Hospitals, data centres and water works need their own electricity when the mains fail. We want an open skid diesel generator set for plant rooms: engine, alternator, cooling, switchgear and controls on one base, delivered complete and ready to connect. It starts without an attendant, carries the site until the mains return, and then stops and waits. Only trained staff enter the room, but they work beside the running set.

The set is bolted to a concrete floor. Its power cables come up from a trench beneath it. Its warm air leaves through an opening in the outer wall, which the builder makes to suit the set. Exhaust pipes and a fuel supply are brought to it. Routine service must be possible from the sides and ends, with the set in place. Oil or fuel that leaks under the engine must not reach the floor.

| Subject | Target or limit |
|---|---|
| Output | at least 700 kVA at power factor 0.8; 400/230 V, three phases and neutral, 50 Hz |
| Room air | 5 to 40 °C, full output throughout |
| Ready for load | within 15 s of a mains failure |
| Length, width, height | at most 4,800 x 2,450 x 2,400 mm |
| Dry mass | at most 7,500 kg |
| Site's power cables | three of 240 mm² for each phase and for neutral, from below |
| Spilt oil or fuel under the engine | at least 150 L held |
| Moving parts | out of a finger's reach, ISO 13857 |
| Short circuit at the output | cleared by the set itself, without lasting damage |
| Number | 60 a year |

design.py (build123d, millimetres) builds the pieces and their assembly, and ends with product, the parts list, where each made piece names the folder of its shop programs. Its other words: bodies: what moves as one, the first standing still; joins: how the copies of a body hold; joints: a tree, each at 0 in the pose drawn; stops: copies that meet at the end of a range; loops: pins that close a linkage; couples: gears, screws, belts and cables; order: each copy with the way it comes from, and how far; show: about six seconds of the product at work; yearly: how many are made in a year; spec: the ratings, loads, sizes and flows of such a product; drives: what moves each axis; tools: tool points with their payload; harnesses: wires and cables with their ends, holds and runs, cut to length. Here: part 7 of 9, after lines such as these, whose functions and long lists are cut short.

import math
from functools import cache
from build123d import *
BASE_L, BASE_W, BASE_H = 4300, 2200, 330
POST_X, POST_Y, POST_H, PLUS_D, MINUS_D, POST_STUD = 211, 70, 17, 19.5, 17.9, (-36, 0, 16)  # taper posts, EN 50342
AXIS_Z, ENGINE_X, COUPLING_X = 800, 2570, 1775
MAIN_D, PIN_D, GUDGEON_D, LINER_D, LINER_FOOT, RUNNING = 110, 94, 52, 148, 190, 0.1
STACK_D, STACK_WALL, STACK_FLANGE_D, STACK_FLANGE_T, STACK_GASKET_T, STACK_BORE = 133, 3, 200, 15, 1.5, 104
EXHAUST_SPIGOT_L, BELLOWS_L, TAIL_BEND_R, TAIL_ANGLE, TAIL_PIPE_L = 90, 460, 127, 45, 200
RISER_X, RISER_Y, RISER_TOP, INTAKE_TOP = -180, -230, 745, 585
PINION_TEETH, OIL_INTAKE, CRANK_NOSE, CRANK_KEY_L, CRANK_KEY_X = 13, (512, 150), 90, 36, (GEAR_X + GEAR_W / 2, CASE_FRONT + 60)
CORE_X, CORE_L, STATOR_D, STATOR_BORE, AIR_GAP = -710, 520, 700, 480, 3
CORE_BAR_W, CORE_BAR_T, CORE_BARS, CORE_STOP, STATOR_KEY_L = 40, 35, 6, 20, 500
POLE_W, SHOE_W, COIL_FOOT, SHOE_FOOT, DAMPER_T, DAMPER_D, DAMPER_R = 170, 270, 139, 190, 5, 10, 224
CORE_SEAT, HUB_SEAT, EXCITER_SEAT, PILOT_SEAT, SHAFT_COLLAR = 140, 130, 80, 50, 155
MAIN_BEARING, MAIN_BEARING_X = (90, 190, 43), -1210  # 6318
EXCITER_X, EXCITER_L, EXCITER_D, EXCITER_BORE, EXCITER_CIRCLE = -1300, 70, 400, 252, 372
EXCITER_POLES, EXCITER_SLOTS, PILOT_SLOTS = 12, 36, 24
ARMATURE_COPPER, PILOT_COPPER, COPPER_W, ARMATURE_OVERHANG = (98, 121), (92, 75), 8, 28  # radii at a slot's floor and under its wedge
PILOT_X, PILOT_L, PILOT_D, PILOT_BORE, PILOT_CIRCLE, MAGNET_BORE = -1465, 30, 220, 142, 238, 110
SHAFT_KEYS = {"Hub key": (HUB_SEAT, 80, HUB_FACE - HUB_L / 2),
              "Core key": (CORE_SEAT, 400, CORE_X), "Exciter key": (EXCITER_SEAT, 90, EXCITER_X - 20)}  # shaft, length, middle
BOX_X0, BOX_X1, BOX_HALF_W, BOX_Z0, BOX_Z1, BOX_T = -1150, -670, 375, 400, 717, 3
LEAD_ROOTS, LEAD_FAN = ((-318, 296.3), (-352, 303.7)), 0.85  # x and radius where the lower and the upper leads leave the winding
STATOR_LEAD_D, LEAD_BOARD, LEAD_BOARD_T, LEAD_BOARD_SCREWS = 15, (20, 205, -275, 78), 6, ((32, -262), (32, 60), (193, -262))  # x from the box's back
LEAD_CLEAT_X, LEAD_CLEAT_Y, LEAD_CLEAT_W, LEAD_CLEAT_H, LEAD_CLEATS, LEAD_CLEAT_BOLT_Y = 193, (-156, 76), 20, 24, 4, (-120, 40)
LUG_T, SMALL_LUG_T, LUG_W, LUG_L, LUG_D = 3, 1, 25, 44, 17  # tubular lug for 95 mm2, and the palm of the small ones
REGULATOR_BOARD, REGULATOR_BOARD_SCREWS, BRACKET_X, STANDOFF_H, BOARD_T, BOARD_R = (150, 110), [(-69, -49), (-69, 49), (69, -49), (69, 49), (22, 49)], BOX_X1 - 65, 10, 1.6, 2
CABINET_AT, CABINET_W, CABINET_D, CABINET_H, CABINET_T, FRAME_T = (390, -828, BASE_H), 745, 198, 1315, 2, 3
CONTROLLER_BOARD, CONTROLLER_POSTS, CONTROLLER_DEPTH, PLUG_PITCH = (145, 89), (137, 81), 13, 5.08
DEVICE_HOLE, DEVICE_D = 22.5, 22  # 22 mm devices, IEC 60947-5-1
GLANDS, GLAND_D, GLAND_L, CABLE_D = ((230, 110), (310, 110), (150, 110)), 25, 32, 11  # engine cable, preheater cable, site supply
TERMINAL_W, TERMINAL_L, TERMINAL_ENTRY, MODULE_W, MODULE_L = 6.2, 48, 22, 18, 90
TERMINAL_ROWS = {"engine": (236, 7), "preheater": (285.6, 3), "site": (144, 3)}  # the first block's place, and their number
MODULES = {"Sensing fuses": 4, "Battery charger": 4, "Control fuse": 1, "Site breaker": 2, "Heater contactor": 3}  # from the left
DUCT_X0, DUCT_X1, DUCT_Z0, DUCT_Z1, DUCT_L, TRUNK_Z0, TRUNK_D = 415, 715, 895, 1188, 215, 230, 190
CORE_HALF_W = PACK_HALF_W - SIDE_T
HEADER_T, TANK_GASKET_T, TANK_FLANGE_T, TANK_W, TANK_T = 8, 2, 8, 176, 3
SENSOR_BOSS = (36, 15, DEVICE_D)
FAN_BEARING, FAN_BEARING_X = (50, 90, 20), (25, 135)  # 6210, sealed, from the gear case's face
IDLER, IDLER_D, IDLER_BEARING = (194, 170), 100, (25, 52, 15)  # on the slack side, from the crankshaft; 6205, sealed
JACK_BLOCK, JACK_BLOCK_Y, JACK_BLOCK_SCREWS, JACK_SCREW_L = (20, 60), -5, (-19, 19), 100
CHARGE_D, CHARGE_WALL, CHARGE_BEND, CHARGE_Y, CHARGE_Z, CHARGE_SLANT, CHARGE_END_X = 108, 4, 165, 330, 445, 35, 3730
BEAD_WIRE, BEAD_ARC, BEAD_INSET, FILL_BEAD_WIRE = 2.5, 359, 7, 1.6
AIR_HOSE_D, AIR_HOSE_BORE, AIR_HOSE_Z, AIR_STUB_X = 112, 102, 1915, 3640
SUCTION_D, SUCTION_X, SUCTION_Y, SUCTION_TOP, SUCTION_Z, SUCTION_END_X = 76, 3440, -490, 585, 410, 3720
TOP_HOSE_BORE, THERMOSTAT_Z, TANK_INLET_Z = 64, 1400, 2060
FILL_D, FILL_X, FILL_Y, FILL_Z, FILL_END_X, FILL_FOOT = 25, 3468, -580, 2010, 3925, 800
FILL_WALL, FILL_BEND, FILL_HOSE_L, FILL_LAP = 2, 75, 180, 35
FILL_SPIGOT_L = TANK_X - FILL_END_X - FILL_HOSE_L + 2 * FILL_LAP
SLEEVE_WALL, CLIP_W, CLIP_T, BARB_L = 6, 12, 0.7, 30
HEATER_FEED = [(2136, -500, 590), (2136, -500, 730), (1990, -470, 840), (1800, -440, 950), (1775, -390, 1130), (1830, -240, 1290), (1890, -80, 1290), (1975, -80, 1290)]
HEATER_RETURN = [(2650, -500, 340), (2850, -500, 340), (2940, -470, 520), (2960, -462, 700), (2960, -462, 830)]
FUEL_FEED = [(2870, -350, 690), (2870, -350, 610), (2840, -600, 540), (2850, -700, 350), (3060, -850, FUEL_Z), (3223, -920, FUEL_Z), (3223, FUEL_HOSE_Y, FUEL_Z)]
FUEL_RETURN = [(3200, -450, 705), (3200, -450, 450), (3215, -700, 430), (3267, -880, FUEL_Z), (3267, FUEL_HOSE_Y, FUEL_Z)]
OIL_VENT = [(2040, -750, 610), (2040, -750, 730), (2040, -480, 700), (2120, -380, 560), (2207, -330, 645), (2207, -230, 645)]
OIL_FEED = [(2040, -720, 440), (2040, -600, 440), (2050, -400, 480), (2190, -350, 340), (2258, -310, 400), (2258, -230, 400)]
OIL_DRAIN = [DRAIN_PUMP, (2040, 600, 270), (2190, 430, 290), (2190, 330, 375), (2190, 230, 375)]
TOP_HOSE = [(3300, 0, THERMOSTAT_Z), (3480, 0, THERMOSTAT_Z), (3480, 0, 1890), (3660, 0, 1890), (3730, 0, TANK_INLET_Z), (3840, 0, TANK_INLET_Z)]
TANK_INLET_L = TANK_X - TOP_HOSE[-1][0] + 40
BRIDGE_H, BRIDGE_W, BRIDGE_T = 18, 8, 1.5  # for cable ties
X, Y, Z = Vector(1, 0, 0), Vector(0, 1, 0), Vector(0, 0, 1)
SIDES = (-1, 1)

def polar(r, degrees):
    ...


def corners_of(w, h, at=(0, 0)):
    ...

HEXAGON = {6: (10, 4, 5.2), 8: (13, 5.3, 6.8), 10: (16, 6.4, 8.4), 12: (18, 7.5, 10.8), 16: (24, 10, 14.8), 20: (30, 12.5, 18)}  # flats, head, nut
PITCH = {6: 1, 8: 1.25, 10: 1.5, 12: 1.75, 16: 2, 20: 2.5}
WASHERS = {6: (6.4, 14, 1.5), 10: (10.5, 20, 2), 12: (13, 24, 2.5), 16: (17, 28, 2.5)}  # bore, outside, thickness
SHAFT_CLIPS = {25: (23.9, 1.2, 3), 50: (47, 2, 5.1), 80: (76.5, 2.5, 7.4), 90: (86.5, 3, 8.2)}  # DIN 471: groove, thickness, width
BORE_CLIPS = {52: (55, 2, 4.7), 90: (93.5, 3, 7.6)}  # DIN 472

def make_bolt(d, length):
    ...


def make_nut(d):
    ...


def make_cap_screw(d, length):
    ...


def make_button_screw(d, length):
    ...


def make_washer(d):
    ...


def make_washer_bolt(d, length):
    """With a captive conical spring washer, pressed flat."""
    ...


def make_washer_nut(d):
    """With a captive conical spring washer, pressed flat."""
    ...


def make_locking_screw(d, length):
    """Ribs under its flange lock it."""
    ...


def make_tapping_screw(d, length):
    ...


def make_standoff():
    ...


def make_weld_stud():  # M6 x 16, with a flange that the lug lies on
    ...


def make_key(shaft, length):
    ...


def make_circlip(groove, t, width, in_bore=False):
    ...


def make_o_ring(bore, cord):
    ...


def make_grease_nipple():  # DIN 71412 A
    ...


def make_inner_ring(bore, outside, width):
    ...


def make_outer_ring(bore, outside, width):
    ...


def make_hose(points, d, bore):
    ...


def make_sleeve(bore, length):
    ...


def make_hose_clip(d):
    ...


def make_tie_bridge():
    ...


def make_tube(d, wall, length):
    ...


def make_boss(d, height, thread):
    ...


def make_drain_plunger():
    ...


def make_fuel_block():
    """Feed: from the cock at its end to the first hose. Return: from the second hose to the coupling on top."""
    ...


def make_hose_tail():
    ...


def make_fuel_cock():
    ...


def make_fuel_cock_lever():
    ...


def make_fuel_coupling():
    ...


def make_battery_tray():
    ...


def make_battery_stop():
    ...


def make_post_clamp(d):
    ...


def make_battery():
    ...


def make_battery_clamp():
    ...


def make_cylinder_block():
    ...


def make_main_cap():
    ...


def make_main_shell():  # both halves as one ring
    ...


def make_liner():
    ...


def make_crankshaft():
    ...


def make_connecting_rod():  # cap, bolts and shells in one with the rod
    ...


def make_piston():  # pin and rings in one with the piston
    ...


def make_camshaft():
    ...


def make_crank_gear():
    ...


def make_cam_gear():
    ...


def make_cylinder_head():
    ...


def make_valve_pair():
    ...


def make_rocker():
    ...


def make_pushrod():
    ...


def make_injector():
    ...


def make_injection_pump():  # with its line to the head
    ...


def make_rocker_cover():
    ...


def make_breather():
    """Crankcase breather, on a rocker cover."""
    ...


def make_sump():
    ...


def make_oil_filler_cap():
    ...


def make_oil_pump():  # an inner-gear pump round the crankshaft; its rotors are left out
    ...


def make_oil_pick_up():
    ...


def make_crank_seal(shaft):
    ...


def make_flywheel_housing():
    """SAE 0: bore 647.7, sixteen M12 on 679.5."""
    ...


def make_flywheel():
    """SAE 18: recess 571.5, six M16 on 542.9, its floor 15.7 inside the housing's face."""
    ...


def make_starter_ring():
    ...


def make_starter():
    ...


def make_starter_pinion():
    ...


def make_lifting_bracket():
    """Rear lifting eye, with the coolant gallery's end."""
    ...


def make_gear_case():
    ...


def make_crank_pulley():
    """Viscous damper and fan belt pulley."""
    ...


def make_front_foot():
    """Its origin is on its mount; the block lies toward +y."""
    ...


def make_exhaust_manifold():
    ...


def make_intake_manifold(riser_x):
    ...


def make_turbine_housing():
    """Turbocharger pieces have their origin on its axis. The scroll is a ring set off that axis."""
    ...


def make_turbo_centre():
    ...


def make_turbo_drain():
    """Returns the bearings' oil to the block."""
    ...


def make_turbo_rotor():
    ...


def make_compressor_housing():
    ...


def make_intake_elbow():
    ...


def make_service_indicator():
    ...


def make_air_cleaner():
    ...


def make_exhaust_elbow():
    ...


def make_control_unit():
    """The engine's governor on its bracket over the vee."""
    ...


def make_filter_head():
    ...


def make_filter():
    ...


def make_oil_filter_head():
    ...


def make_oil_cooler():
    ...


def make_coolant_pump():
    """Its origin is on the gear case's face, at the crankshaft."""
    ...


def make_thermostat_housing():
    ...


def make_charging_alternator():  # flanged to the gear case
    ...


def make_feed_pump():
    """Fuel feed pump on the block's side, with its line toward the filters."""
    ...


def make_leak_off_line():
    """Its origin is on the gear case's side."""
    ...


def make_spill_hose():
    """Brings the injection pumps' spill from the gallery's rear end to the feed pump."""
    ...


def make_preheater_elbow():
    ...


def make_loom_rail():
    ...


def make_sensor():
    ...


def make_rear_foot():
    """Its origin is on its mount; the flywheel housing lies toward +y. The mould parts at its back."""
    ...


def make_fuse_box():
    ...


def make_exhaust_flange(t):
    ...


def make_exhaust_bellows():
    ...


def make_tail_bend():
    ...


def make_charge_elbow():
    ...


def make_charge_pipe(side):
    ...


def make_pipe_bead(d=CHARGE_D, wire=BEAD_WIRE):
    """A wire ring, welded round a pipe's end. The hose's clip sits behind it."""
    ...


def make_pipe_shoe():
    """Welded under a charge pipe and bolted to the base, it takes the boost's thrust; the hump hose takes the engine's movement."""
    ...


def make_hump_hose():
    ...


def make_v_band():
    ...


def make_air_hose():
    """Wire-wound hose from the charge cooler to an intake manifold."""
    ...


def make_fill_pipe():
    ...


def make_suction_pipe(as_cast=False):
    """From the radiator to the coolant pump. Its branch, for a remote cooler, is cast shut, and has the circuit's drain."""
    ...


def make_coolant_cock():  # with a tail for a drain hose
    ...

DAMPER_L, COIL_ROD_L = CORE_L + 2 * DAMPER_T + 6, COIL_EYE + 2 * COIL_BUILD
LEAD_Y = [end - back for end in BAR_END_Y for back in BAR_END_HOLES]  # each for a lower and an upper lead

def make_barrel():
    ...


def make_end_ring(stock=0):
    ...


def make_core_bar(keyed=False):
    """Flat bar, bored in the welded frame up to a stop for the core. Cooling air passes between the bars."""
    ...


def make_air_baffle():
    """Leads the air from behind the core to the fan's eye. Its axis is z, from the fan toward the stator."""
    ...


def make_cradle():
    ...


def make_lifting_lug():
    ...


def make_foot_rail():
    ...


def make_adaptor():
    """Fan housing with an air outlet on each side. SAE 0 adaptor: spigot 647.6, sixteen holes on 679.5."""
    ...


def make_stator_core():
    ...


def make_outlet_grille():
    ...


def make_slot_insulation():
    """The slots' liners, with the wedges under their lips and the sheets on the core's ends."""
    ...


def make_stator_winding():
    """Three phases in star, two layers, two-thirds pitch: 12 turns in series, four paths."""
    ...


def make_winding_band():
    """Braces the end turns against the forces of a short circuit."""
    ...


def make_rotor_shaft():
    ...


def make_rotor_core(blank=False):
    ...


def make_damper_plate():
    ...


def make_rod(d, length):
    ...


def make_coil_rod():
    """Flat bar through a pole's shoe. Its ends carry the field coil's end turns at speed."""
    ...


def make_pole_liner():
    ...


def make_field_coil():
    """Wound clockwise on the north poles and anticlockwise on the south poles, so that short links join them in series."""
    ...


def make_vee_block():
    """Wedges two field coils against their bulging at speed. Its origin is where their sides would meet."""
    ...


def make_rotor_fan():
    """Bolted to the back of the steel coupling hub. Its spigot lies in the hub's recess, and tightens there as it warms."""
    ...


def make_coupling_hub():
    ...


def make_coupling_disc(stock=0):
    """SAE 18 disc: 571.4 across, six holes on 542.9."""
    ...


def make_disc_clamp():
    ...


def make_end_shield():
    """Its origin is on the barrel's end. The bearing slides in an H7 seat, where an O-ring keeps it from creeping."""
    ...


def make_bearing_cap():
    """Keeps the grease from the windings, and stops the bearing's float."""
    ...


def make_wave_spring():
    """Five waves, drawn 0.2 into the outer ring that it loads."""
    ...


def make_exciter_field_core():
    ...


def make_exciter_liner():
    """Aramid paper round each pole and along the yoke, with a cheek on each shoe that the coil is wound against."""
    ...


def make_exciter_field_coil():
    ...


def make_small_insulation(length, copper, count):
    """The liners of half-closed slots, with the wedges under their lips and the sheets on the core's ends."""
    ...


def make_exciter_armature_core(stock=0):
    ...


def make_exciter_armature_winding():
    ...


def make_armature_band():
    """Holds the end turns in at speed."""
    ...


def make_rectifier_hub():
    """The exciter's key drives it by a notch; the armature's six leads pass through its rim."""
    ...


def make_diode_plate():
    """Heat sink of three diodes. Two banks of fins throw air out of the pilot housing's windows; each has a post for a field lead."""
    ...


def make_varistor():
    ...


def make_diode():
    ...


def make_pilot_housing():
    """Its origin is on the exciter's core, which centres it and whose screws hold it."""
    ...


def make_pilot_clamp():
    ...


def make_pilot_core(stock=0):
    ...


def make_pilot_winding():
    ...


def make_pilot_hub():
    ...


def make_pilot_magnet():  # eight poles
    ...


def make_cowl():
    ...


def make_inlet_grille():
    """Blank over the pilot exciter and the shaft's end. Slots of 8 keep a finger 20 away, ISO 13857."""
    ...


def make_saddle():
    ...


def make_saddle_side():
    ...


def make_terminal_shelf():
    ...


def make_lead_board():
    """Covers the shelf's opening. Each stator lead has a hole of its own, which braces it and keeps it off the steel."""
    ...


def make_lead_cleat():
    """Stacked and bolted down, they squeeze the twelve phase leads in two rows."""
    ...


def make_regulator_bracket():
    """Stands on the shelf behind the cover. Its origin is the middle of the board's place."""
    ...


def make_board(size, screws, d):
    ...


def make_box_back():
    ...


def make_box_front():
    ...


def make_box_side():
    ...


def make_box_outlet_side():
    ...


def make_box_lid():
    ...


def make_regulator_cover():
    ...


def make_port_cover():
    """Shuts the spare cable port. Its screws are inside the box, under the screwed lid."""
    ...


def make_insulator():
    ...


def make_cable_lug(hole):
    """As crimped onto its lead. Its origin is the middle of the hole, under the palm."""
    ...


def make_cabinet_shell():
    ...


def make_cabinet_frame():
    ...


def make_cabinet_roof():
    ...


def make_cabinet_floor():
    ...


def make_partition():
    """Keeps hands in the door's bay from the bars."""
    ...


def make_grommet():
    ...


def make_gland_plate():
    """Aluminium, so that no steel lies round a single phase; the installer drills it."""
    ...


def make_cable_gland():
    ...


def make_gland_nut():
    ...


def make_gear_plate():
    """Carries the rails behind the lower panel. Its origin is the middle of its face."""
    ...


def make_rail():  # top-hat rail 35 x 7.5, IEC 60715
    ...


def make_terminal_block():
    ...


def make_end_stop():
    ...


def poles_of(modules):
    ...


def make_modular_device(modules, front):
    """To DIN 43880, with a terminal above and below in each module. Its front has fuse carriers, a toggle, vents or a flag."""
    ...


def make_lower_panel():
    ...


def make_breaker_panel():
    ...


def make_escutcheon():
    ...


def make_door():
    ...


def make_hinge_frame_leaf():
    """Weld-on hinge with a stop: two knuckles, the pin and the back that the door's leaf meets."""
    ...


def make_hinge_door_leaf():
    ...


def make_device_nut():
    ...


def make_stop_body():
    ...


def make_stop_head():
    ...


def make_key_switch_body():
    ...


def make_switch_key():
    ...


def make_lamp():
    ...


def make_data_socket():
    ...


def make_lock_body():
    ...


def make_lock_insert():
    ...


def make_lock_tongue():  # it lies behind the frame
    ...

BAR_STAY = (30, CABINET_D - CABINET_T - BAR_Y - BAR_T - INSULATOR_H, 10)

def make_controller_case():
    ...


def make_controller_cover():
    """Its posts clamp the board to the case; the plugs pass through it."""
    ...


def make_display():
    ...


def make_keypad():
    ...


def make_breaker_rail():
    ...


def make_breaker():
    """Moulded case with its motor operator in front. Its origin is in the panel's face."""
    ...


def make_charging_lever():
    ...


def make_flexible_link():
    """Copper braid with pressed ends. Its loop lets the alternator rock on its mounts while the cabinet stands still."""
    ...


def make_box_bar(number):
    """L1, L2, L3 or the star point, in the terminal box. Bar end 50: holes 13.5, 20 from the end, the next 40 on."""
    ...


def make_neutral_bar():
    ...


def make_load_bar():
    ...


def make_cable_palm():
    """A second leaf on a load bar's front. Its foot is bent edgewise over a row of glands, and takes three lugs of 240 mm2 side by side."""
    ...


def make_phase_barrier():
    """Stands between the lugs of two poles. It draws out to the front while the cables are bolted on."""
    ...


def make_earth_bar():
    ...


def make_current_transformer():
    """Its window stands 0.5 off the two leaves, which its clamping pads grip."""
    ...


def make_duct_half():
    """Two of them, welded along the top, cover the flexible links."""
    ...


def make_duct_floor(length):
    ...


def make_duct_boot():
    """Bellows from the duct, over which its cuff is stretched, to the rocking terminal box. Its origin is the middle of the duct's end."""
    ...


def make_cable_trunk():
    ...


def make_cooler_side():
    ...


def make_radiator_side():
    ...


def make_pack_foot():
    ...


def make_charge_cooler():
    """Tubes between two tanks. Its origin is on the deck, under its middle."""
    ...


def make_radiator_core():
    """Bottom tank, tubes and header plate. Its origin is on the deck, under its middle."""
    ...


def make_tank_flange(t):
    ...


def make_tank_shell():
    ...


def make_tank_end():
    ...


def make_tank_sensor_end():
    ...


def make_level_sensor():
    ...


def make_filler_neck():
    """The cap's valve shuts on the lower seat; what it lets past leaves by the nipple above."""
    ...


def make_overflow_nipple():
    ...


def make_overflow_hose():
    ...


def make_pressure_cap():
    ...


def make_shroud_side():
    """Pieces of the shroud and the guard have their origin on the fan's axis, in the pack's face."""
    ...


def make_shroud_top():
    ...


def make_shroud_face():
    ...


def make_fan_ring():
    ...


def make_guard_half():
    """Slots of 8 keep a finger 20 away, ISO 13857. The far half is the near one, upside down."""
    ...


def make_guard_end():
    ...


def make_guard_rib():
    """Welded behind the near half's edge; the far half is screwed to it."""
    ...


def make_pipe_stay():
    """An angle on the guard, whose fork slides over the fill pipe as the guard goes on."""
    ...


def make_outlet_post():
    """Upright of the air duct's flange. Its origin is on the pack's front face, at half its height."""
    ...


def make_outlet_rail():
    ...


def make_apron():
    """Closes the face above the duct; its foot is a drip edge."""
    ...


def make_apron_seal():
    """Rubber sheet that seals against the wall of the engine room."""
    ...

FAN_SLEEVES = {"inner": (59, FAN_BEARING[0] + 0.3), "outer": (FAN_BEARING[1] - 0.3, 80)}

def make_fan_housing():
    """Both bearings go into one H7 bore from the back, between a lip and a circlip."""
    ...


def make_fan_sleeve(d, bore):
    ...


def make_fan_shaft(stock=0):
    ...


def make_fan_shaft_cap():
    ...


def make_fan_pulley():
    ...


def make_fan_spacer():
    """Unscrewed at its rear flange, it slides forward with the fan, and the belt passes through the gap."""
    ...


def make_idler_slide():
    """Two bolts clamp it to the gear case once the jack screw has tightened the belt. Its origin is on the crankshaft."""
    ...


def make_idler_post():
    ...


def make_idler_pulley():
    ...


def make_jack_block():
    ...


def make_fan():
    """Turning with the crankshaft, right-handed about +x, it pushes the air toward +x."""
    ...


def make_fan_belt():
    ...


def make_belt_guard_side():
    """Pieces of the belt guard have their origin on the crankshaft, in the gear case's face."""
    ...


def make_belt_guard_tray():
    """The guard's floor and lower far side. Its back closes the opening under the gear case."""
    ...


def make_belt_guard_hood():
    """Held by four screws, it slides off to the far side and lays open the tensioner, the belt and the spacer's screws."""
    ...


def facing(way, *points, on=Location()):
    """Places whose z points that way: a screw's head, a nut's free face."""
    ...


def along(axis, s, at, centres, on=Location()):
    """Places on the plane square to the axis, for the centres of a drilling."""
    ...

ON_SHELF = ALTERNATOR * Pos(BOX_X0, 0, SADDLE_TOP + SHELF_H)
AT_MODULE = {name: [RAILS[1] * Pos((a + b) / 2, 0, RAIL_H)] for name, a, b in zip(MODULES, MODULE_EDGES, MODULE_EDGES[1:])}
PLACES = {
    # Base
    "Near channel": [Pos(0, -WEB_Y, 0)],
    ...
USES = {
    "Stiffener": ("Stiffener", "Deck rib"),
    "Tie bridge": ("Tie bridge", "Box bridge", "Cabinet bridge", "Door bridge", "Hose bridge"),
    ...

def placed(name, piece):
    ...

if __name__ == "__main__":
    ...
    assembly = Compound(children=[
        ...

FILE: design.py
        *placed("Drain plunger", make_drain_plunger()),  # Drain plunger
        *placed("Bolt M8x20", make_bolt(8, 20)),  # Bolt M8x20
        *placed("Fuel block", make_fuel_block()),  # Fuel block
        *placed("Hose tail", make_hose_tail()),  # Hose tail
        *placed("Fuel cock", make_fuel_cock()),  # Fuel cock
        *placed("Fuel cock lever", make_fuel_cock_lever()),  # Fuel cock lever
        *placed("Fuel coupling", make_fuel_coupling()),  # Fuel coupling
        *placed("Battery tray", make_battery_tray()),  # Battery tray
        *placed("Battery stop", make_battery_stop()),  # Battery stop
        *placed("Battery", make_battery()),  # Battery
        *placed("Plus clamp", make_post_clamp(PLUS_D)),  # Plus clamp
        *placed("Minus clamp", make_post_clamp(MINUS_D)),  # Minus clamp
        *placed("Battery lug", make_cable_lug(10.5)),  # Battery lug
        *placed("Nut M10", make_nut(10)),  # Nut M10
        *placed("Battery clamp", make_battery_clamp()),  # Battery clamp
        *placed("Battery bolt", make_bolt(10, 220)),  # Battery bolt
        *placed("Cylinder block", make_cylinder_block()),  # Cylinder block
        *placed("Main cap", make_main_cap()),  # Main cap
        *placed("Main shell", make_main_shell()),  # Main shell
        *placed("Liner", make_liner()),  # Liner
        *placed("Crankshaft", make_crankshaft()),  # Crankshaft
        *placed("Crank key", make_key(CRANK_NOSE, CRANK_KEY_L)),  # Crank key
        *placed("Connecting rod", make_connecting_rod()),  # Connecting rod
        *placed("Piston", make_piston()),  # Piston
        *placed("Camshaft", make_camshaft()),  # Camshaft
        *placed("Crank gear", make_crank_gear()),  # Crank gear
        *placed("Cam gear", make_cam_gear()),  # Cam gear
        *placed("Cylinder head", make_cylinder_head()),  # Cylinder head
        *placed("Valve pair", make_valve_pair()),  # Valve pair
        *placed("Rocker", make_rocker()),  # Rocker
        *placed("Pushrod", make_pushrod()),  # Pushrod
        *placed("Injector", make_injector()),  # Injector
        *placed("Injection pump", make_injection_pump()),  # Injection pump
        *placed("Rocker cover", make_rocker_cover()),  # Rocker cover
        *placed("Breather", make_breather()),  # Breather
        *placed("Sump", make_sump()),  # Sump
        *placed("Oil filler cap", make_oil_filler_cap()),  # Oil filler cap
        *placed("Oil pump", make_oil_pump()),  # Oil pump
        *placed("Oil pick-up", make_oil_pick_up()),  # Oil pick-up
        *placed("Front crank seal", make_crank_seal(CRANK_NOSE)),  # Front crank seal
        *placed("Rear crank seal", make_crank_seal(MAIN_D)),  # Rear crank seal
        *placed("Flywheel housing", make_flywheel_housing()),  # Flywheel housing
        *placed("Flywheel", make_flywheel()),  # Flywheel
        *placed("Starter ring", make_starter_ring()),  # Starter ring
        *placed("Starter", make_starter()),  # Starter
        *placed("Starter pinion", make_starter_pinion()),  # Starter pinion
        *placed("Lifting bracket", make_lifting_bracket()),  # Lifting bracket
        *placed("Gear case", make_gear_case()),  # Gear case
        *placed("Crank pulley", make_crank_pulley()),  # Crank pulley
        *placed("Front foot", make_front_foot()),  # Front foot
        *placed("Exhaust manifold", make_exhaust_manifold()),  # Exhaust manifold
        *placed("Near intake manifold", make_intake_manifold(RISER_X)),  # Near intake manifold
        *placed("Far intake manifold", make_intake_manifold(-RISER_X)),  # Far intake manifold
        *placed("Turbine housing", make_turbine_housing()),  # Turbine housing
        *placed("Turbo centre", make_turbo_centre()),  # Turbo centre
        *placed("Turbo drain", make_turbo_drain()),  # Turbo drain
        *placed("Turbo rotor", make_turbo_rotor()),  # Turbo rotor
        *placed("Compressor housing", make_compressor_housing()),  # Compressor housing
        *placed("Intake elbow", make_intake_elbow()),  # Intake elbow
        *placed("Service indicator", make_service_indicator()),  # Service indicator
        *placed("Air cleaner", make_air_cleaner()),  # Air cleaner
        *placed("Exhaust elbow", make_exhaust_elbow()),  # Exhaust elbow
        *placed("Control unit", make_control_unit()),  # Control unit
        *placed("Filter head", make_filter_head()),  # Filter head
        *placed("Oil filter head", make_oil_filter_head()),  # Oil filter head
        *placed("Filter", make_filter()),  # Filter
        *placed("Oil cooler", make_oil_cooler()),  # Oil cooler
        *placed("Coolant pump", make_coolant_pump()),  # Coolant pump
        *placed("Thermostat housing", make_thermostat_housing()),  # Thermostat housing
        *placed("Charging alternator", make_charging_alternator()),  # Charging alternator
        *placed("Feed pump", make_feed_pump()),  # Feed pump
        *placed("Leak-off line", make_leak_off_line()),  # Leak-off line
        *placed("Spill hose", make_spill_hose()),  # Spill hose
        *placed("Preheater elbow", make_preheater_elbow()),  # Preheater elbow
        *placed("Harness bridge", make_tie_bridge()),  # Harness bridge
        *placed("Loom rail", make_loom_rail()),  # Loom rail
        *placed("Sensor", make_sensor()),  # Sensor
        *placed("Rear foot", make_rear_foot()),  # Rear foot
        *placed("Rear foot bolt", make_bolt(16, 45)),  # Rear foot bolt
        *placed("Fuse box", make_fuse_box()),  # Fuse box
        *placed("Fuse box screw", make_bolt(6, 16)),  # Fuse box screw
        *placed("Nut M6", make_nut(6)),  # Nut M6
        *placed("Nut M8", make_nut(8)),  # Nut M8
        *placed("Foot bolt", make_bolt(20, 55)),  # Foot bolt
        *placed("Exhaust gasket", make_exhaust_flange(STACK_GASKET_T)),  # Exhaust gasket
        *placed("Exhaust spigot", make_tube(STACK_D, STACK_WALL, EXHAUST_SPIGOT_L)),  # Exhaust spigot
        *placed("Exhaust bellows", make_exhaust_bellows()),  # Exhaust bellows
        *placed("Tail bend", make_tail_bend()),  # Tail bend
        *placed("Tail pipe", make_tube(STACK_D, STACK_WALL, TAIL_PIPE_L)),  # Tail pipe
        *placed("Bolt M12x35", make_bolt(12, 35)),  # Bolt M12x35
        *placed("Charge elbow", make_charge_elbow()),  # Charge elbow
        *placed("V-band", make_v_band()),  # V-band
        *placed("Near charge pipe", make_charge_pipe(-1)),  # Near charge pipe
        *placed("Far charge pipe", make_charge_pipe(1)),  # Far charge pipe
        *placed("Pipe bead", make_pipe_bead()),  # Pipe bead
        *placed("Pipe shoe", make_pipe_shoe()),  # Pipe shoe
        *placed("Hump hose", make_hump_hose()),  # Hump hose
        *placed("Charge sleeve", make_sleeve(CHARGE_D, 90)),  # Charge sleeve
        *placed("Charge clip", make_hose_clip(CHARGE_D + 2 * SLEEVE_WALL)),  # Charge clip
        *placed("Air hose", make_air_hose()),  # Air hose
        *placed("Air hose clip", make_hose_clip(AIR_HOSE_D)),  # Air hose clip
        *placed("Suction pipe", make_suction_pipe()),  # Suction pipe
        *placed("Coolant cock", make_coolant_cock()),  # Coolant cock
        *placed("Coolant cock lever", make_fuel_cock_lever()),  # Coolant cock lever
        *placed("Suction sleeve", make_sleeve(SUCTION_D, 70)),  # Suction sleeve
        *placed("Suction clip", make_hose_clip(SUCTION_D + 2 * SLEEVE_WALL)),  # Suction clip
        *placed("Branch hose", make_sleeve(SUCTION_D - 4, 130)),  # Branch hose
        *placed("Branch clip", make_hose_clip(SUCTION_D - 4 + 2 * SLEEVE_WALL)),  # Branch clip
        *placed("Top hose", make_hose(TOP_HOSE, TOP_HOSE_BORE + 12, TOP_HOSE_BORE)),  # Top hose
        *placed("Top hose clip", make_hose_clip(TOP_HOSE_BORE + 12)),  # Top hose clip
        *placed("Fill pipe", make_fill_pipe()),  # Fill pipe
        *placed("Fill bead", make_pipe_bead(FILL_D, FILL_BEAD_WIRE)),  # Fill bead
        *placed("Fill hose", make_sleeve(FILL_D, FILL_HOSE_L)),  # Fill hose
        *placed("Fill hose clip", make_hose_clip(FILL_D + 2 * SLEEVE_WALL)),  # Fill hose clip
        *placed("Heater feed hose", make_hose(HEATER_FEED, 34, 22)),  # Heater feed hose
        *placed("Heater return hose", make_hose(HEATER_RETURN, 34, 22)),  # Heater return hose
        *placed("Heater hose clip", make_hose_clip(34)),  # Heater hose clip
        *placed("Fuel feed hose", make_hose(FUEL_FEED, 26, 16)),  # Fuel feed hose
        *placed("Fuel return hose", make_hose(FUEL_RETURN, 26, 16)),  # Fuel return hose
        *placed("Fuel hose clip", make_hose_clip(26)),  # Fuel hose clip
        *placed("Oil vent hose", make_hose(OIL_VENT, 16, 10)),  # Oil vent hose
        *placed("Oil feed hose", make_hose(OIL_FEED, 16, 10)),  # Oil feed hose
        *placed("Oil drain hose", make_hose(OIL_DRAIN, 16, 10)),  # Oil drain hose
        *placed("Small hose clip", make_hose_clip(16)),  # Small hose clip
        *placed("Barrel", make_barrel()),  # Barrel
        *placed("End ring", make_end_ring()),  # End ring
        *placed("Core bar", make_core_bar()),  # Core bar
        *placed("Keyed core bar", make_core_bar(keyed=True)),  # Keyed core bar
        *placed("Stator key", make_key(STATOR_D, STATOR_KEY_L)),  # Stator key
        *placed("Air baffle", make_air_baffle()),  # Air baffle
        *placed("Cradle", make_cradle()),  # Cradle
        *placed("Lifting lug", make_lifting_lug()),  # Lifting lug
        *placed("Foot rail", make_foot_rail()),  # Foot rail
        *placed("Adaptor", make_adaptor()),  # Adaptor
        *placed("Housing bolt", make_bolt(12, 40)),  # Housing bolt
        *placed("Outlet grille", make_outlet_grille()),  # Outlet grille
        *placed("Stator core", make_stator_core()),  # Stator core
        *placed("Slot insulation", make_slot_insulation()),  # Slot insulation
        *placed("Stator winding", make_stator_winding()),  # Stator winding
        *placed("Winding band", make_winding_band()),  # Winding band
        *placed("Rotor shaft", make_rotor_shaft()),  # Rotor shaft
        *placed("Hub key", make_key(*SHAFT_KEYS["Hub key"][:2])),  # Hub key
        *placed("Core key", make_key(*SHAFT_KEYS["Core key"][:2])),  # Core key
        *placed("Exciter key", make_key(*SHAFT_KEYS["Exciter key"][:2])),  # Exciter key
        *placed("Rotor core", make_rotor_core()),  # Rotor core
        *placed("Damper plate", make_damper_plate()),  # Damper plate
        *placed("Damper bar", make_rod(DAMPER_D, DAMPER_L)),  # Damper bar
        *placed("Coil rod", make_coil_rod()),  # Coil rod
        *placed("Pole liner", make_pole_liner()),  # Pole liner
        *placed("Field coil", make_field_coil()),  # Field coil
        *placed("Reverse field coil", make_field_coil()),  # Reverse field coil
        *placed("Vee block", make_vee_block()),  # Vee block
        *placed("Vee block screw", make_locking_screw(10, 90)),  # Vee block screw
        *placed("Rotor fan", make_rotor_fan()),  # Rotor fan
        *placed("Bolt M12x40", make_washer_bolt(12, 40)),  # Bolt M12x40
        *placed("Coupling hub", make_coupling_hub()),  # Coupling hub
        *placed("Coupling disc", make_coupling_disc()),  # Coupling disc
        *placed("Disc clamp", make_disc_clamp()),  # Disc clamp
        *placed("Hub bolt", make_bolt(20, 45)),  # Hub bolt
        *placed("Disc washer", make_washer(16)),  # Disc washer
        *placed("Disc bolt", make_bolt(16, 35)),  # Disc bolt
        *placed("Rotor bearing inner", make_inner_ring(*MAIN_BEARING)),  # Rotor bearing inner
        *placed("Rotor bearing outer", make_outer_ring(*MAIN_BEARING)),  # Rotor bearing outer
        *placed("Bearing circlip", make_circlip(*SHAFT_CLIPS[MAIN_BEARING[0]])),  # Bearing circlip
        *placed("Bearing cap", make_bearing_cap()),  # Bearing cap
        *placed("Bearing cap screw", make_cap_screw(8, 80)),  # Bearing cap screw
        *placed("Wave spring", make_wave_spring()),  # Wave spring
        *placed("Bearing O-ring", make_o_ring(MAIN_BEARING[1], 4)),  # Bearing O-ring
        *placed("Grease nipple", make_grease_nipple()),  # Grease nipple
        *placed("End shield", make_end_shield()),  # End shield
        *placed("Shield screw", make_cap_screw(12, 45)),  # Shield screw
        *placed("Exciter field core", make_exciter_field_core()),  # Exciter field core
        *placed("Exciter liner", make_exciter_liner()),  # Exciter liner
        *placed("Exciter field coil", make_exciter_field_coil()),  # Exciter field coil
        *placed("Exciter armature core", make_exciter_armature_core()),  # Exciter armature core
        *placed("Armature insulation", make_small_insulation(EXCITER_L, ARMATURE_COPPER, EXCITER_SLOTS)),  # Armature insulation
        *placed("Exciter armature winding", make_exciter_armature_winding()),  # Exciter armature winding
        *placed("Armature band", make_armature_band()),  # Armature band
        *placed("Exciter screw", make_cap_screw(10, 120)),  # Exciter screw
        *placed("Rectifier hub", make_rectifier_hub()),  # Rectifier hub
        *placed("Rectifier circlip", make_circlip(*SHAFT_CLIPS[EXCITER_SEAT])),  # Rectifier circlip
        *placed("Diode plate", make_diode_plate()),  # Diode plate
        *placed("Diode plate screw", make_cap_screw(6, 35)),  # Diode plate screw
        *placed("Diode plate nut", make_washer_nut(6)),  # Diode plate nut
        *placed("Field lug screw", make_washer_bolt(6, 16)),  # Field lug screw
        *placed("Plus diode", make_diode()),  # Plus diode
        *placed("Minus diode", make_diode()),  # Minus diode
        *placed("Varistor", make_varistor()),  # Varistor
        *placed("Varistor screw", make_button_screw(4, 10)),  # Varistor screw
        *placed("Pilot housing", make_pilot_housing()),  # Pilot housing
        *placed("Pilot core", make_pilot_core()),  # Pilot core
        *placed("Pilot insulation", make_small_insulation(PILOT_L, PILOT_COPPER, PILOT_SLOTS)),  # Pilot insulation
        *placed("Pilot winding", make_pilot_winding()),  # Pilot winding
        *placed("Pilot clamp", make_pilot_clamp()),  # Pilot clamp
        *placed("Pilot clamp screw", make_cap_screw(6, 16)),  # Pilot clamp screw
        *placed("Pilot hub", make_pilot_hub()),  # Pilot hub
        *placed("Pilot magnet", make_pilot_magnet()),  # Pilot magnet
        *placed("Pilot circlip", make_circlip(*SHAFT_CLIPS[PILOT_SEAT])),  # Pilot circlip
        *placed("Cowl", make_cowl()),  # Cowl
        *placed("Inlet grille", make_inlet_grille()),  # Inlet grille
        *placed("Saddle", make_saddle()),  # Saddle
        *placed("Saddle side", make_saddle_side()),  # Saddle side
        *placed("Terminal shelf", make_terminal_shelf()),  # Terminal shelf
        *placed("Lead board", make_lead_board()),  # Lead board
        *placed("Lead cleat", make_lead_cleat()),  # Lead cleat
        *placed("Cleat bolt", make_cap_screw(8, 110)),  # Cleat bolt
        *placed("Regulator bracket", make_regulator_bracket()),  # Regulator bracket
        *placed("Standoff", make_standoff()),  # Standoff
        *placed("Regulator board", make_board(REGULATOR_BOARD, REGULATOR_BOARD_SCREWS, 4.3)),  # Regulator board
        *placed("Screw M4x8", make_button_screw(4, 8)),  # Screw M4x8
        *placed("Box front", make_box_front()),  # Box front
        *placed("Box back", make_box_back()),  # Box back
        *placed("Box side", make_box_side()),  # Box side
        *placed("Box outlet side", make_box_outlet_side()),  # Box outlet side
        *placed("Box bolt", make_washer_bolt(12, 20)),  # Box bolt
        *placed("Box lid", make_box_lid()),  # Box lid
        *placed("Regulator cover", make_regulator_cover()),  # Regulator cover
        *placed("Port cover", make_port_cover()),  # Port cover
        *placed("Insulator", make_insulator()),  # Insulator
        *placed("Insulator bolt", make_bolt(10, 25)),  # Insulator bolt
        *placed("Cable lug", make_cable_lug(13)),  # Cable lug
        *placed("Lead nut", make_washer_nut(12)),  # Lead nut
        *placed("Cabinet shell", make_cabinet_shell()),  # Cabinet shell
        *placed("Cabinet frame", make_cabinet_frame()),  # Cabinet frame
        *placed("Cabinet roof", make_cabinet_roof()),  # Cabinet roof
        *placed("Cabinet floor", make_cabinet_floor()),  # Cabinet floor
        *placed("Partition", make_partition()),  # Partition
        *placed("Grommet", make_grommet()),  # Grommet
        *placed("Earth stud", make_weld_stud()),  # Earth stud
        *placed("Bolt M10x20", make_bolt(10, 20)),  # Bolt M10x20
        *placed("Gland plate", make_gland_plate()),  # Gland plate
        *placed("Cable gland", make_cable_gland()),  # Cable gland
        *placed("Gland nut", make_gland_nut()),  # Gland nut
        *placed("Gear plate", make_gear_plate()),  # Gear plate
        *placed("Rail", make_rail()),  # Rail
        *placed("Terminal block", make_terminal_block()),  # Terminal block
        *placed("End stop", make_end_stop()),  # End stop
        *placed("Sensing fuses", make_modular_device(MODULES["Sensing fuses"], "carriers")),  # Sensing fuses
        *placed("Battery charger", make_modular_device(MODULES["Battery charger"], "vents")),  # Battery charger
        *placed("Control fuse", make_modular_device(MODULES["Control fuse"], "carriers")),  # Control fuse
        *placed("Site breaker", make_modular_device(MODULES["Site breaker"], "toggle")),  # Site breaker
        *placed("Heater contactor", make_modular_device(MODULES["Heater contactor"], "flag")),  # Heater contactor
        *placed("Lower panel", make_lower_panel()),  # Lower panel
        *placed("Breaker panel", make_breaker_panel()),  # Breaker panel
        *placed("Panel screw", make_button_screw(6, 12)),  # Panel screw
        *placed("Escutcheon", make_escutcheon()),  # Escutcheon
        *placed("Escutcheon screw", make_button_screw(4, 6)),  # Escutcheon screw
        *placed("Door", make_door()),  # Door
        *placed("Hinge frame leaf", make_hinge_frame_leaf()),  # Hinge frame leaf
        *placed("Hinge door leaf", make_hinge_door_leaf()),  # Hinge door leaf
        *placed("Stop body", make_stop_body()),  # Stop body
        *placed("Stop head", make_stop_head()),  # Stop head
        *placed("Key switch body", make_key_switch_body()),  # Key switch body
        *placed("Switch key", make_switch_key()),  # Switch key
        *placed("Lamp", make_lamp()),  # Lamp
        *placed("Data socket", make_data_socket()),  # Data socket
        *placed("Lock body", make_lock_body()),  # Lock body
        *placed("Lock insert", make_lock_insert()),  # Lock insert
        *placed("Lock tongue", make_lock_tongue()),  # Lock tongue
        *placed("Tongue screw", make_bolt(6, 10)),  # Tongue screw
        *placed("Device nut", make_device_nut()),  # Device nut
        *placed("Controller case", make_controller_case()),  # Controller case
        *placed("Display", make_display()),  # Display
        *placed("Keypad", make_keypad()),  # Keypad
        *placed("Controller board", make_board(CONTROLLER_BOARD, corners_of(*CONTROLLER_POSTS), 3.2)),  # Controller board
        *placed("Controller cover", make_controller_cover()),  # Controller cover
        *placed("Controller cover screw", make_tapping_screw(2.9, 22)),  # Controller cover screw
        *placed("Controller screw", make_tapping_screw(3.5, 9.5)),  # Controller screw
        *placed("Breaker rail", make_breaker_rail()),  # Breaker rail
        *placed("Breaker", make_breaker()),  # Breaker
        *placed("Charging lever", make_charging_lever()),  # Charging lever
        *placed("Breaker screw", make_cap_screw(8, 30)),  # Breaker screw
        *placed("L1 bar", make_box_bar(1)),  # L1 bar
        *placed("L2 bar", make_box_bar(2)),  # L2 bar
        *placed("L3 bar", make_box_bar(3)),  # L3 bar
        *placed("Star bar", make_box_bar(4)),  # Star bar
        *placed("Flexible link", make_flexible_link()),  # Flexible link
        *placed("Neutral bar", make_neutral_bar()),  # Neutral bar
        *placed("Load bar", make_load_bar()),  # Load bar
        *placed("Cable palm", make_cable_palm()),  # Cable palm
        *placed("Stay bolt", make_bolt(10, 35)),  # Stay bolt
        *placed("Phase barrier", make_phase_barrier()),  # Phase barrier
        *placed("Current transformer", make_current_transformer()),  # Current transformer
        *placed("Terminal bolt", make_washer_bolt(12, 25)),  # Terminal bolt
        *placed("Sensing screw", make_button_screw(6, 10)),  # Sensing screw
        *placed("Bar stay", make_boss(*BAR_STAY)),  # Bar stay
        *placed("Earth bar", make_earth_bar()),  # Earth bar
        *placed("Duct half", make_duct_half()),  # Duct half
        *placed("Duct floor", make_duct_floor(DUCT_L)),  # Duct floor
        *placed("Duct boot", make_duct_boot()),  # Duct boot
        *placed("Cable trunk", make_cable_trunk()),  # Cable trunk
        *placed("Trunk floor", make_duct_floor(TRUNK_D)),  # Trunk floor
        *placed("Cooler side", make_cooler_side()),  # Cooler side
        *placed("Radiator side", make_radiator_side()),  # Radiator side
        *placed("Pack foot", make_pack_foot()),  # Pack foot
        *placed("Pack foot bolt", make_bolt(12, 30)),  # Pack foot bolt
        *placed("Pack foot nut", make_nut(12)),  # Pack foot nut
        *placed("Charge cooler", make_charge_cooler()),  # Charge cooler
        *placed("Radiator core", make_radiator_core()),  # Radiator core
        *placed("Tank gasket", make_tank_flange(TANK_GASKET_T)),  # Tank gasket
        *placed("Tank flange", make_tank_flange(TANK_FLANGE_T)),  # Tank flange
        *placed("Tank shell", make_tank_shell()),  # Tank shell
        *placed("Tank end", make_tank_end()),  # Tank end
        *placed("Tank sensor end", make_tank_sensor_end()),  # Tank sensor end
        *placed("Sensor boss", make_boss(*SENSOR_BOSS)),  # Sensor boss
        *placed("Tank inlet", make_tube(TOP_HOSE_BORE, FILL_WALL, TANK_INLET_L)),  # Tank inlet
        *placed("Inlet bead", make_pipe_bead(TOP_HOSE_BORE)),  # Inlet bead

        *placed("Tank fill spigot", make_tube(FILL_D, FILL_WALL, FILL_SPIGOT_L)),  # Tank fill spigot
        *placed("Filler neck", make_filler_neck()),  # Filler neck
        *placed("Pressure cap", make_pressure_cap()),  # Pressure cap
        *placed("Overflow nipple", make_overflow_nipple()),  # Overflow nipple
        *placed("Overflow hose", make_overflow_hose()),  # Overflow hose
        *placed("Level sensor", make_level_sensor()),  # Level sensor
        *placed("Shroud side", make_shroud_side()),  # Shroud side
        *placed("Shroud top", make_shroud_top()),  # Shroud top
        *placed("Shroud face", make_shroud_face()),  # Shroud face
        *placed("Fan ring", make_fan_ring()),  # Fan ring
        *placed("Guard half", make_guard_half()),  # Guard half
        *placed("Guard end", make_guard_end()),  # Guard end
        *placed("Guard rib", make_guard_rib()),  # Guard rib
        *placed("Pipe stay", make_pipe_stay()),  # Pipe stay
        *placed("Guard bolt", make_bolt(6, 12)),  # Guard bolt
        *placed("Outlet post", make_outlet_post()),  # Outlet post
        *placed("Outlet rail", make_outlet_rail()),  # Outlet rail
        *placed("Apron", make_apron()),  # Apron
        *placed("Apron seal", make_apron_seal()),  # Apron seal
        *placed("Fan housing", make_fan_housing()),  # Fan housing
        *placed("Fan bearing inner", make_inner_ring(*FAN_BEARING)),  # Fan bearing inner
        *placed("Fan bearing outer", make_outer_ring(*FAN_BEARING)),  # Fan bearing outer
        *placed("Fan inner sleeve", make_fan_sleeve(*FAN_SLEEVES["inner"])),  # Fan inner sleeve
        *placed("Fan outer sleeve", make_fan_sleeve(*FAN_SLEEVES["outer"])),  # Fan outer sleeve
        *placed("Fan circlip", make_circlip(*BORE_CLIPS[FAN_BEARING[1]], in_bore=True)),  # Fan circlip
        *placed("Fan shaft", make_fan_shaft()),  # Fan shaft
        *placed("Fan shaft cap", make_fan_shaft_cap()),  # Fan shaft cap
        *placed("Fan cap screw", make_cap_screw(8, 25)),  # Fan cap screw
        *placed("Fan pulley", make_fan_pulley()),  # Fan pulley
        *placed("Fan spacer", make_fan_spacer()),  # Fan spacer
        *placed("Fan", make_fan()),  # Fan
        *placed("Fan screw", make_cap_screw(12, 45)),  # Fan screw
        *placed("Idler slide", make_idler_slide()),  # Idler slide
        *placed("Idler post", make_idler_post()),  # Idler post
        *placed("Idler bearing inner", make_inner_ring(*IDLER_BEARING)),  # Idler bearing inner
        *placed("Idler bearing outer", make_outer_ring(*IDLER_BEARING)),  # Idler bearing outer
        *placed("Idler pulley", make_idler_pulley()),  # Idler pulley
        *placed("Idler circlip", make_circlip(*BORE_CLIPS[IDLER_BEARING[1]], in_bore=True)),  # Idler circlip
        *placed("Idler post circlip", make_circlip(*SHAFT_CLIPS[IDLER_BEARING[0]])),  # Idler post circlip
        *placed("Slide washer", make_washer(12)),  # Slide washer
        *placed("Jack block", make_jack_block()),  # Jack block
        *placed("Jack block screw", make_cap_screw(8, 35)),  # Jack block screw
        *placed("Jack screw", make_bolt(10, JACK_SCREW_L)),  # Jack screw
        *placed("Fan belt", make_fan_belt()),  # Fan belt
        *placed("Belt guard side", make_belt_guard_side()),  # Belt guard side
        *placed("Belt guard tray", make_belt_guard_tray()),  # Belt guard tray
        *placed("Belt guard hood", make_belt_guard_hood()),  # Belt guard hood
    ])


# ================================================================ The product

S235, DC01, GALVANISED = "mild steel S235", "steel DC01", "galvanised steel DX51D"
C45, STAINLESS, IRON, A356, COPPER = "steel C45", "stainless steel 304", "cast iron", "aluminium A356", "copper ETP"
CORE_STEEL, POLE_STEEL, WINDING, G10 = "electrical steel M400-50A", "electrical steel M800-65A", "copper winding", "G10 laminate"
BLACK, BLUE, SILVER, HOT_IRON, TINNED, LAMINATE = "#26292e paint", "#3a86c4 paint", "#a9abab paint", "#6a5c56 paint", "tin", "#8a9a5b plastic"
ENGINE_UNIT = "V12 turbocharged diesel engine 23.9 L, 710 kW at 1500 rpm"
BREAKER_UNIT = "moulded-case circuit breaker 3 x 1250 A 50 kA with 24 V motor operator"
COOLANT_COCK = "drain cock DN12, M20 x 1.5, with stops and hose tail"
FINE_PITCH = {22: 1, 25: 1.5, 48: 2}


def made(folder, material, finish):
    return {"folder": folder, "material": material, "finish": finish}


def bought(name, finish, grams, threads=None, material=None):
    return {"bought": name, "finish": finish, "grams": grams} | ({"threads": threads} if threads else {}) | ({"material": material} if material else {})


def tapped(d, depth, mouths):
    return [{"male": False, "d": d, "pitch": (PITCH | FINE_PITCH)[d], "from": list(at.position), "to": list((at * Pos(0, 0, -depth)).position)} for at in mouths]


def stud(d, tip, pitch=None):
    return [{"male": True, "d": d, "pitch": pitch or (PITCH | FINE_PITCH)[d], "from": [0, 0, 0], "to": list(tip)}]


def studs(d, length, way, *feet):
    return [{"male": True, "d": d, "pitch": PITCH[d], "from": list(at), "to": list(Vector(*at) + way * length)} for at in feet]


def washer_bolt(d, length, grams):
    return bought(f"hexagon screw M{d} x {length} with captive conical spring washer", "zinc steel", grams, stud(d, -Z * (length - WASHERS[d][2])))


def washer_nut(d, grams):
    return bought(f"hexagon nut M{d} with captive conical spring washer", "zinc steel", grams, tapped(d, HEXAGON[d][2], facing(Z, (0, 0, WASHERS[d][2] + HEXAGON[d][2]))))


def side_threads(bolts):
    return [thread for s in SIDES for thread in tapped(10, 19, along("Y", s, s * CORE_HALF_W, [(-s * x, z) for x, z in bolts]))]


def engine(kg, finish=BLUE, threads=None):
    return bought(ENGINE_UNIT, finish, round(1000 * kg), threads)


def hose(medium, bore, grams, finish="black rubber"):
    return bought(f"{medium} hose, bore {bore}", finish, grams, material="rubber EPDM" if "coolant" in medium else "rubber NBR")


def clip(d):
    return bought(f"worm-drive hose clip {d}", "stainless steel", 2 + d // 5) | {"flexible": True}


def circlip(size, grams, thin=True):
    return bought(f"circlip DIN {size}", "blackened steel", grams, material="spring steel") | ({"flexible": True} if thin else {})


def device(name, finish, grams):
    return bought(f"22 mm {name}", finish, grams, stud(DEVICE_D, -Z * 12))


def every(*names):
    """All copies of each piece; a copy's own name stands for itself."""
    return [copy for name in names for copy in ([f"{name}-{i + 1}" for i in range(len(PLACES[name]))] if name in PLACES else [name])]


LISTED_AS = {copy: f"{name}-{i + 1}" for name, uses in USES.items() for i, copy in enumerate(every(*uses))}


def as_listed(item):
    """With each copy under its name in the parts list, in place of that of its use."""
    if isinstance(item, dict):
        return {key: as_listed(value) for key, value in item.items()}
    if isinstance(item, (list, tuple)):
        return [as_listed(value) for value in item]
    return LISTED_AS.get(item, item)


def half(name, i):
    copies = every(name)
    return copies[i * len(copies) // 2:(i + 1) * len(copies) // 2]


def pair(name, i):
    return every(name)[2 * i:2 * i + 2]


def shared(kind, small, *large):
    """Joins the copies of a piece, in turn and evenly shared out, to the others."""
    a, b = every(small), every(*large)
    return [[copy, b[i * len(b) // len(a)], kind] for i, copy in enumerate(a)]


def each(kind, first, *others):
    return [[a, b, kind] for a in every(first) for b in every(*others)]


def put(way, travel, *names):
    return {"put": every(*names), "from": list(way), "travel": travel}


def first(*names):
    return {"put": every(*names)}


def in_place(how, *names):
    return {"put": every(*names), "in_place": how}


def from_sides(travel, name):
    return [put(Y * s, travel, *half(name, i)) for i, s in enumerate(SIDES)]


def screwed(travel, *names):
    """Screws, nuts and fittings come in along their own axes, those of one way together."""
    ways = {}
    for copy in every(*names):
        ways.setdefault((copy.rpartition("-")[0], *(round(v, 6) for v in place_of(copy).z_axis.direction)), []).append(copy)
    return [put(way[1:], travel, *copies) for way, copies in ways.items()]


def led(way_out, *names):
    """Each copy by its own path: way_out gives the moves from its place outward, from that place and its side."""
    places = {copy: place_of(copy).position for copy in every(*names)}
    return [{"put": [copy], "path": [list(move) for move in way_out(p, math.copysign(1, p.Y)) if move.length > 1e-6]} for copy, p in places.items()]


def from_aside(way, *names):
    """The copies of each side come in from that side, and then along their axes."""
    return [{"put": [copy for copy in every(*names) if s * place_of(copy).position.Y > 0], "path": [list(way), [0, s * BASE_W / 2, 0]]} for s in SIDES]


def through_outlets(way, *names):
    """In through the adaptor's air outlets, and round the shaft."""
    def way_out(p, s):
        z = p.Z - AXIS_Z
        return [way, Vector(0, s * 290 - p.Y, math.copysign(240, z) - z) * (abs(z) > 240), Y * s * 800]
    return led(way_out, *names)


def place_of(copy):
    name, _, number = copy.rpartition("-")
    return PLACES[name][int(number) - 1]


def tie(copy, at, way):
    return {"tie": copy, "at": list(at), "along": list(way)}


def on_bridge(copy, across=None, d=CABLE_D):
    """A tie round a bundle of that diameter."""
    return tie(copy, (place_of(copy) * Pos(0, 0, BRIDGE_H + d / 2 + 0.2)).position, place_of(copy).x_axis.direction if across is None else across)


def on_bridges(name, bundles):
    return {f"{name.lower()} {number}": on_bridge(f"{name}-{number}", d=d) for number, d in bundles.items()}


def fixed(by, copy, at, way):
    return {"by": by, "on": copy, "at": list(at), "along": list(way.normalized())}


def fork(at, way):
    return {"at": list(at), "along": list(way.normalized())}


def cab(x, y, z):
    """A point in the cabinet."""
    return list(Vector(*CABINET_AT) + Vector(x, y, z))


def round_shaft(x, r, degrees):
    return list(Vector(x, *polar(r, degrees)) + Z * AXIS_Z)


def end_on(copy, by, at, out, row=None, **more):
    """A wire's end or a plug, given in the piece's own coordinates."""
    frame = Plane(place_of(copy))
    ways = {word: list(frame.from_local_coords(way.normalized()) - frame.origin) for word, way in (("out", out), ("row", row)) if way is not None}
    return {"on": copy, "by": by, "at": list(frame.from_local_coords(Vector(*at))), **ways, **more}


def in_lug(copy, on, d):
    return end_on(copy, f"ring M{d}", (-LUG_L, 0, LUG_D / 2 + 0.5), -X, Z) | {"on": on, "drawn": copy}


def under_head(copy, d, out, t=SMALL_LUG_T):
    """A cable lug under a screw's head."""
    return lug(copy, (0, 0, -t), out, place_of(copy).z_axis.direction, d)


def covered(cover, *runs):
    return [{"via": run, "cover": cover} for run in runs]


def link(name, after, start, way, end, net, wire, amps):
    """A single wire. Its way is its free length and the points that it is led by."""
    return {"name": name, "after": after, "ends": {"a": start, "b": end}, "runs": [["a", *way, "b"]], "wires": [[net, "a.1", "b.1", wire, amps]]}


def in_gland(copy):
    return {"by": copy, "at": list((place_of(copy) * Pos(0, 0, 11)).position), "along": list(Y)}


def lug(copy, at, out, row, d=10):
    """A cable lug on a stud, whose foot is given in the piece's own coordinates."""
    return {"on": copy, "by": f"ring M{d}", "at": list((place_of(copy) * Pos(*at)).position), "out": list(out.normalized()), "row": list(row)}


def ferrules(copy, entries, side):
    middle = sum((at.position for at in entries), Vector()) / len(entries)
    return {"on": copy, "by": "ferrule", "at": list(middle), "out": list(Z * side), "row": list(X), "pins": {str(i + 1): list(at.position) for i, at in enumerate(entries)}}


def at_terminals(row, side):
    """The lower (-1) or upper (1) entries of a row of terminal blocks."""
    start, count = sum(n for _, n in list(TERMINAL_ROWS.values())[:list(TERMINAL_ROWS).index(row)]), TERMINAL_ROWS[row][1]
    return ferrules(f"Terminal block-{start + count // 2 + 1}", [at * Pos(0, side * TERMINAL_L / 2, TERMINAL_ENTRY) for at in PLACES["Terminal block"][start:start + count]], side)


def at_module(name, side, poles=slice(None)):
    return ferrules(f"{name}-1", [AT_MODULE[name][0] * Pos(x, side * MODULE_L / 2, TERMINAL_ENTRY) for x in poles_of(MODULES[name])[poles]], side)


def stator_lead(i):
    """One of a phase's four paths, or of the star point's. It rises from the end turns in a glass sleeve to the lead board, and a phase's lead
    goes on through the cleats. Its lug is crimped on in the box, and lies under the bar or on it."""
    copy, net, upper = f"Cable lug-{i + 1}", PHASES[i // 4], i % 2
    (x, r), y = LEAD_ROOTS[upper], LEAD_Y[i // 2]
    root = Vector(x, round(LEAD_FAN * y), math.sqrt(r**2 - round(LEAD_FAN * y) ** 2))
    start = end_on("Stator winding-1", "weld", root, Vector(0, root.Y, root.Z + r), after="Stator winding-1")
    end = in_lug(copy, every(*BOX_BARS)[i // 4], 12) | {"fitted_in_place": True}
    hole, cleat = ON_SHELF.position + Vector(CORE_X - BOX_X0 + x, y, LEAD_BOARD_T / 2), f"Lead cleat-{3 + upper}"
    holds, level, onward = {"board": {"by": "Lead board-1", "at": list(hole), "along": list(Z)}}, Vector(*end["at"]), []
    if y > LEAD_CLEAT_Y[0]:
        level = place_of(cleat).position + Y * y
        holds["cleat"] = {"by": cleat, "at": list(level), "along": list(X), "after": cleat}
        onward = ["cleat", round(1.01 * (end["at"][0] - level.X))]
    rise, reach = round(1.015 * (hole - Vector(*start["at"])).length), level - hole
    bend = round(reach.X + 0.65 * reach.Z)
    runs = [*covered("sleeve", ["a", rise, "board"]), ["board", bend, *onward, "b"]]
    return link(f"Stator lead {net}-{i % 4 + 1}", copy, start, [], end, net, "95 mm2 silicone black", 293) | {"holds": holds, "runs": runs}
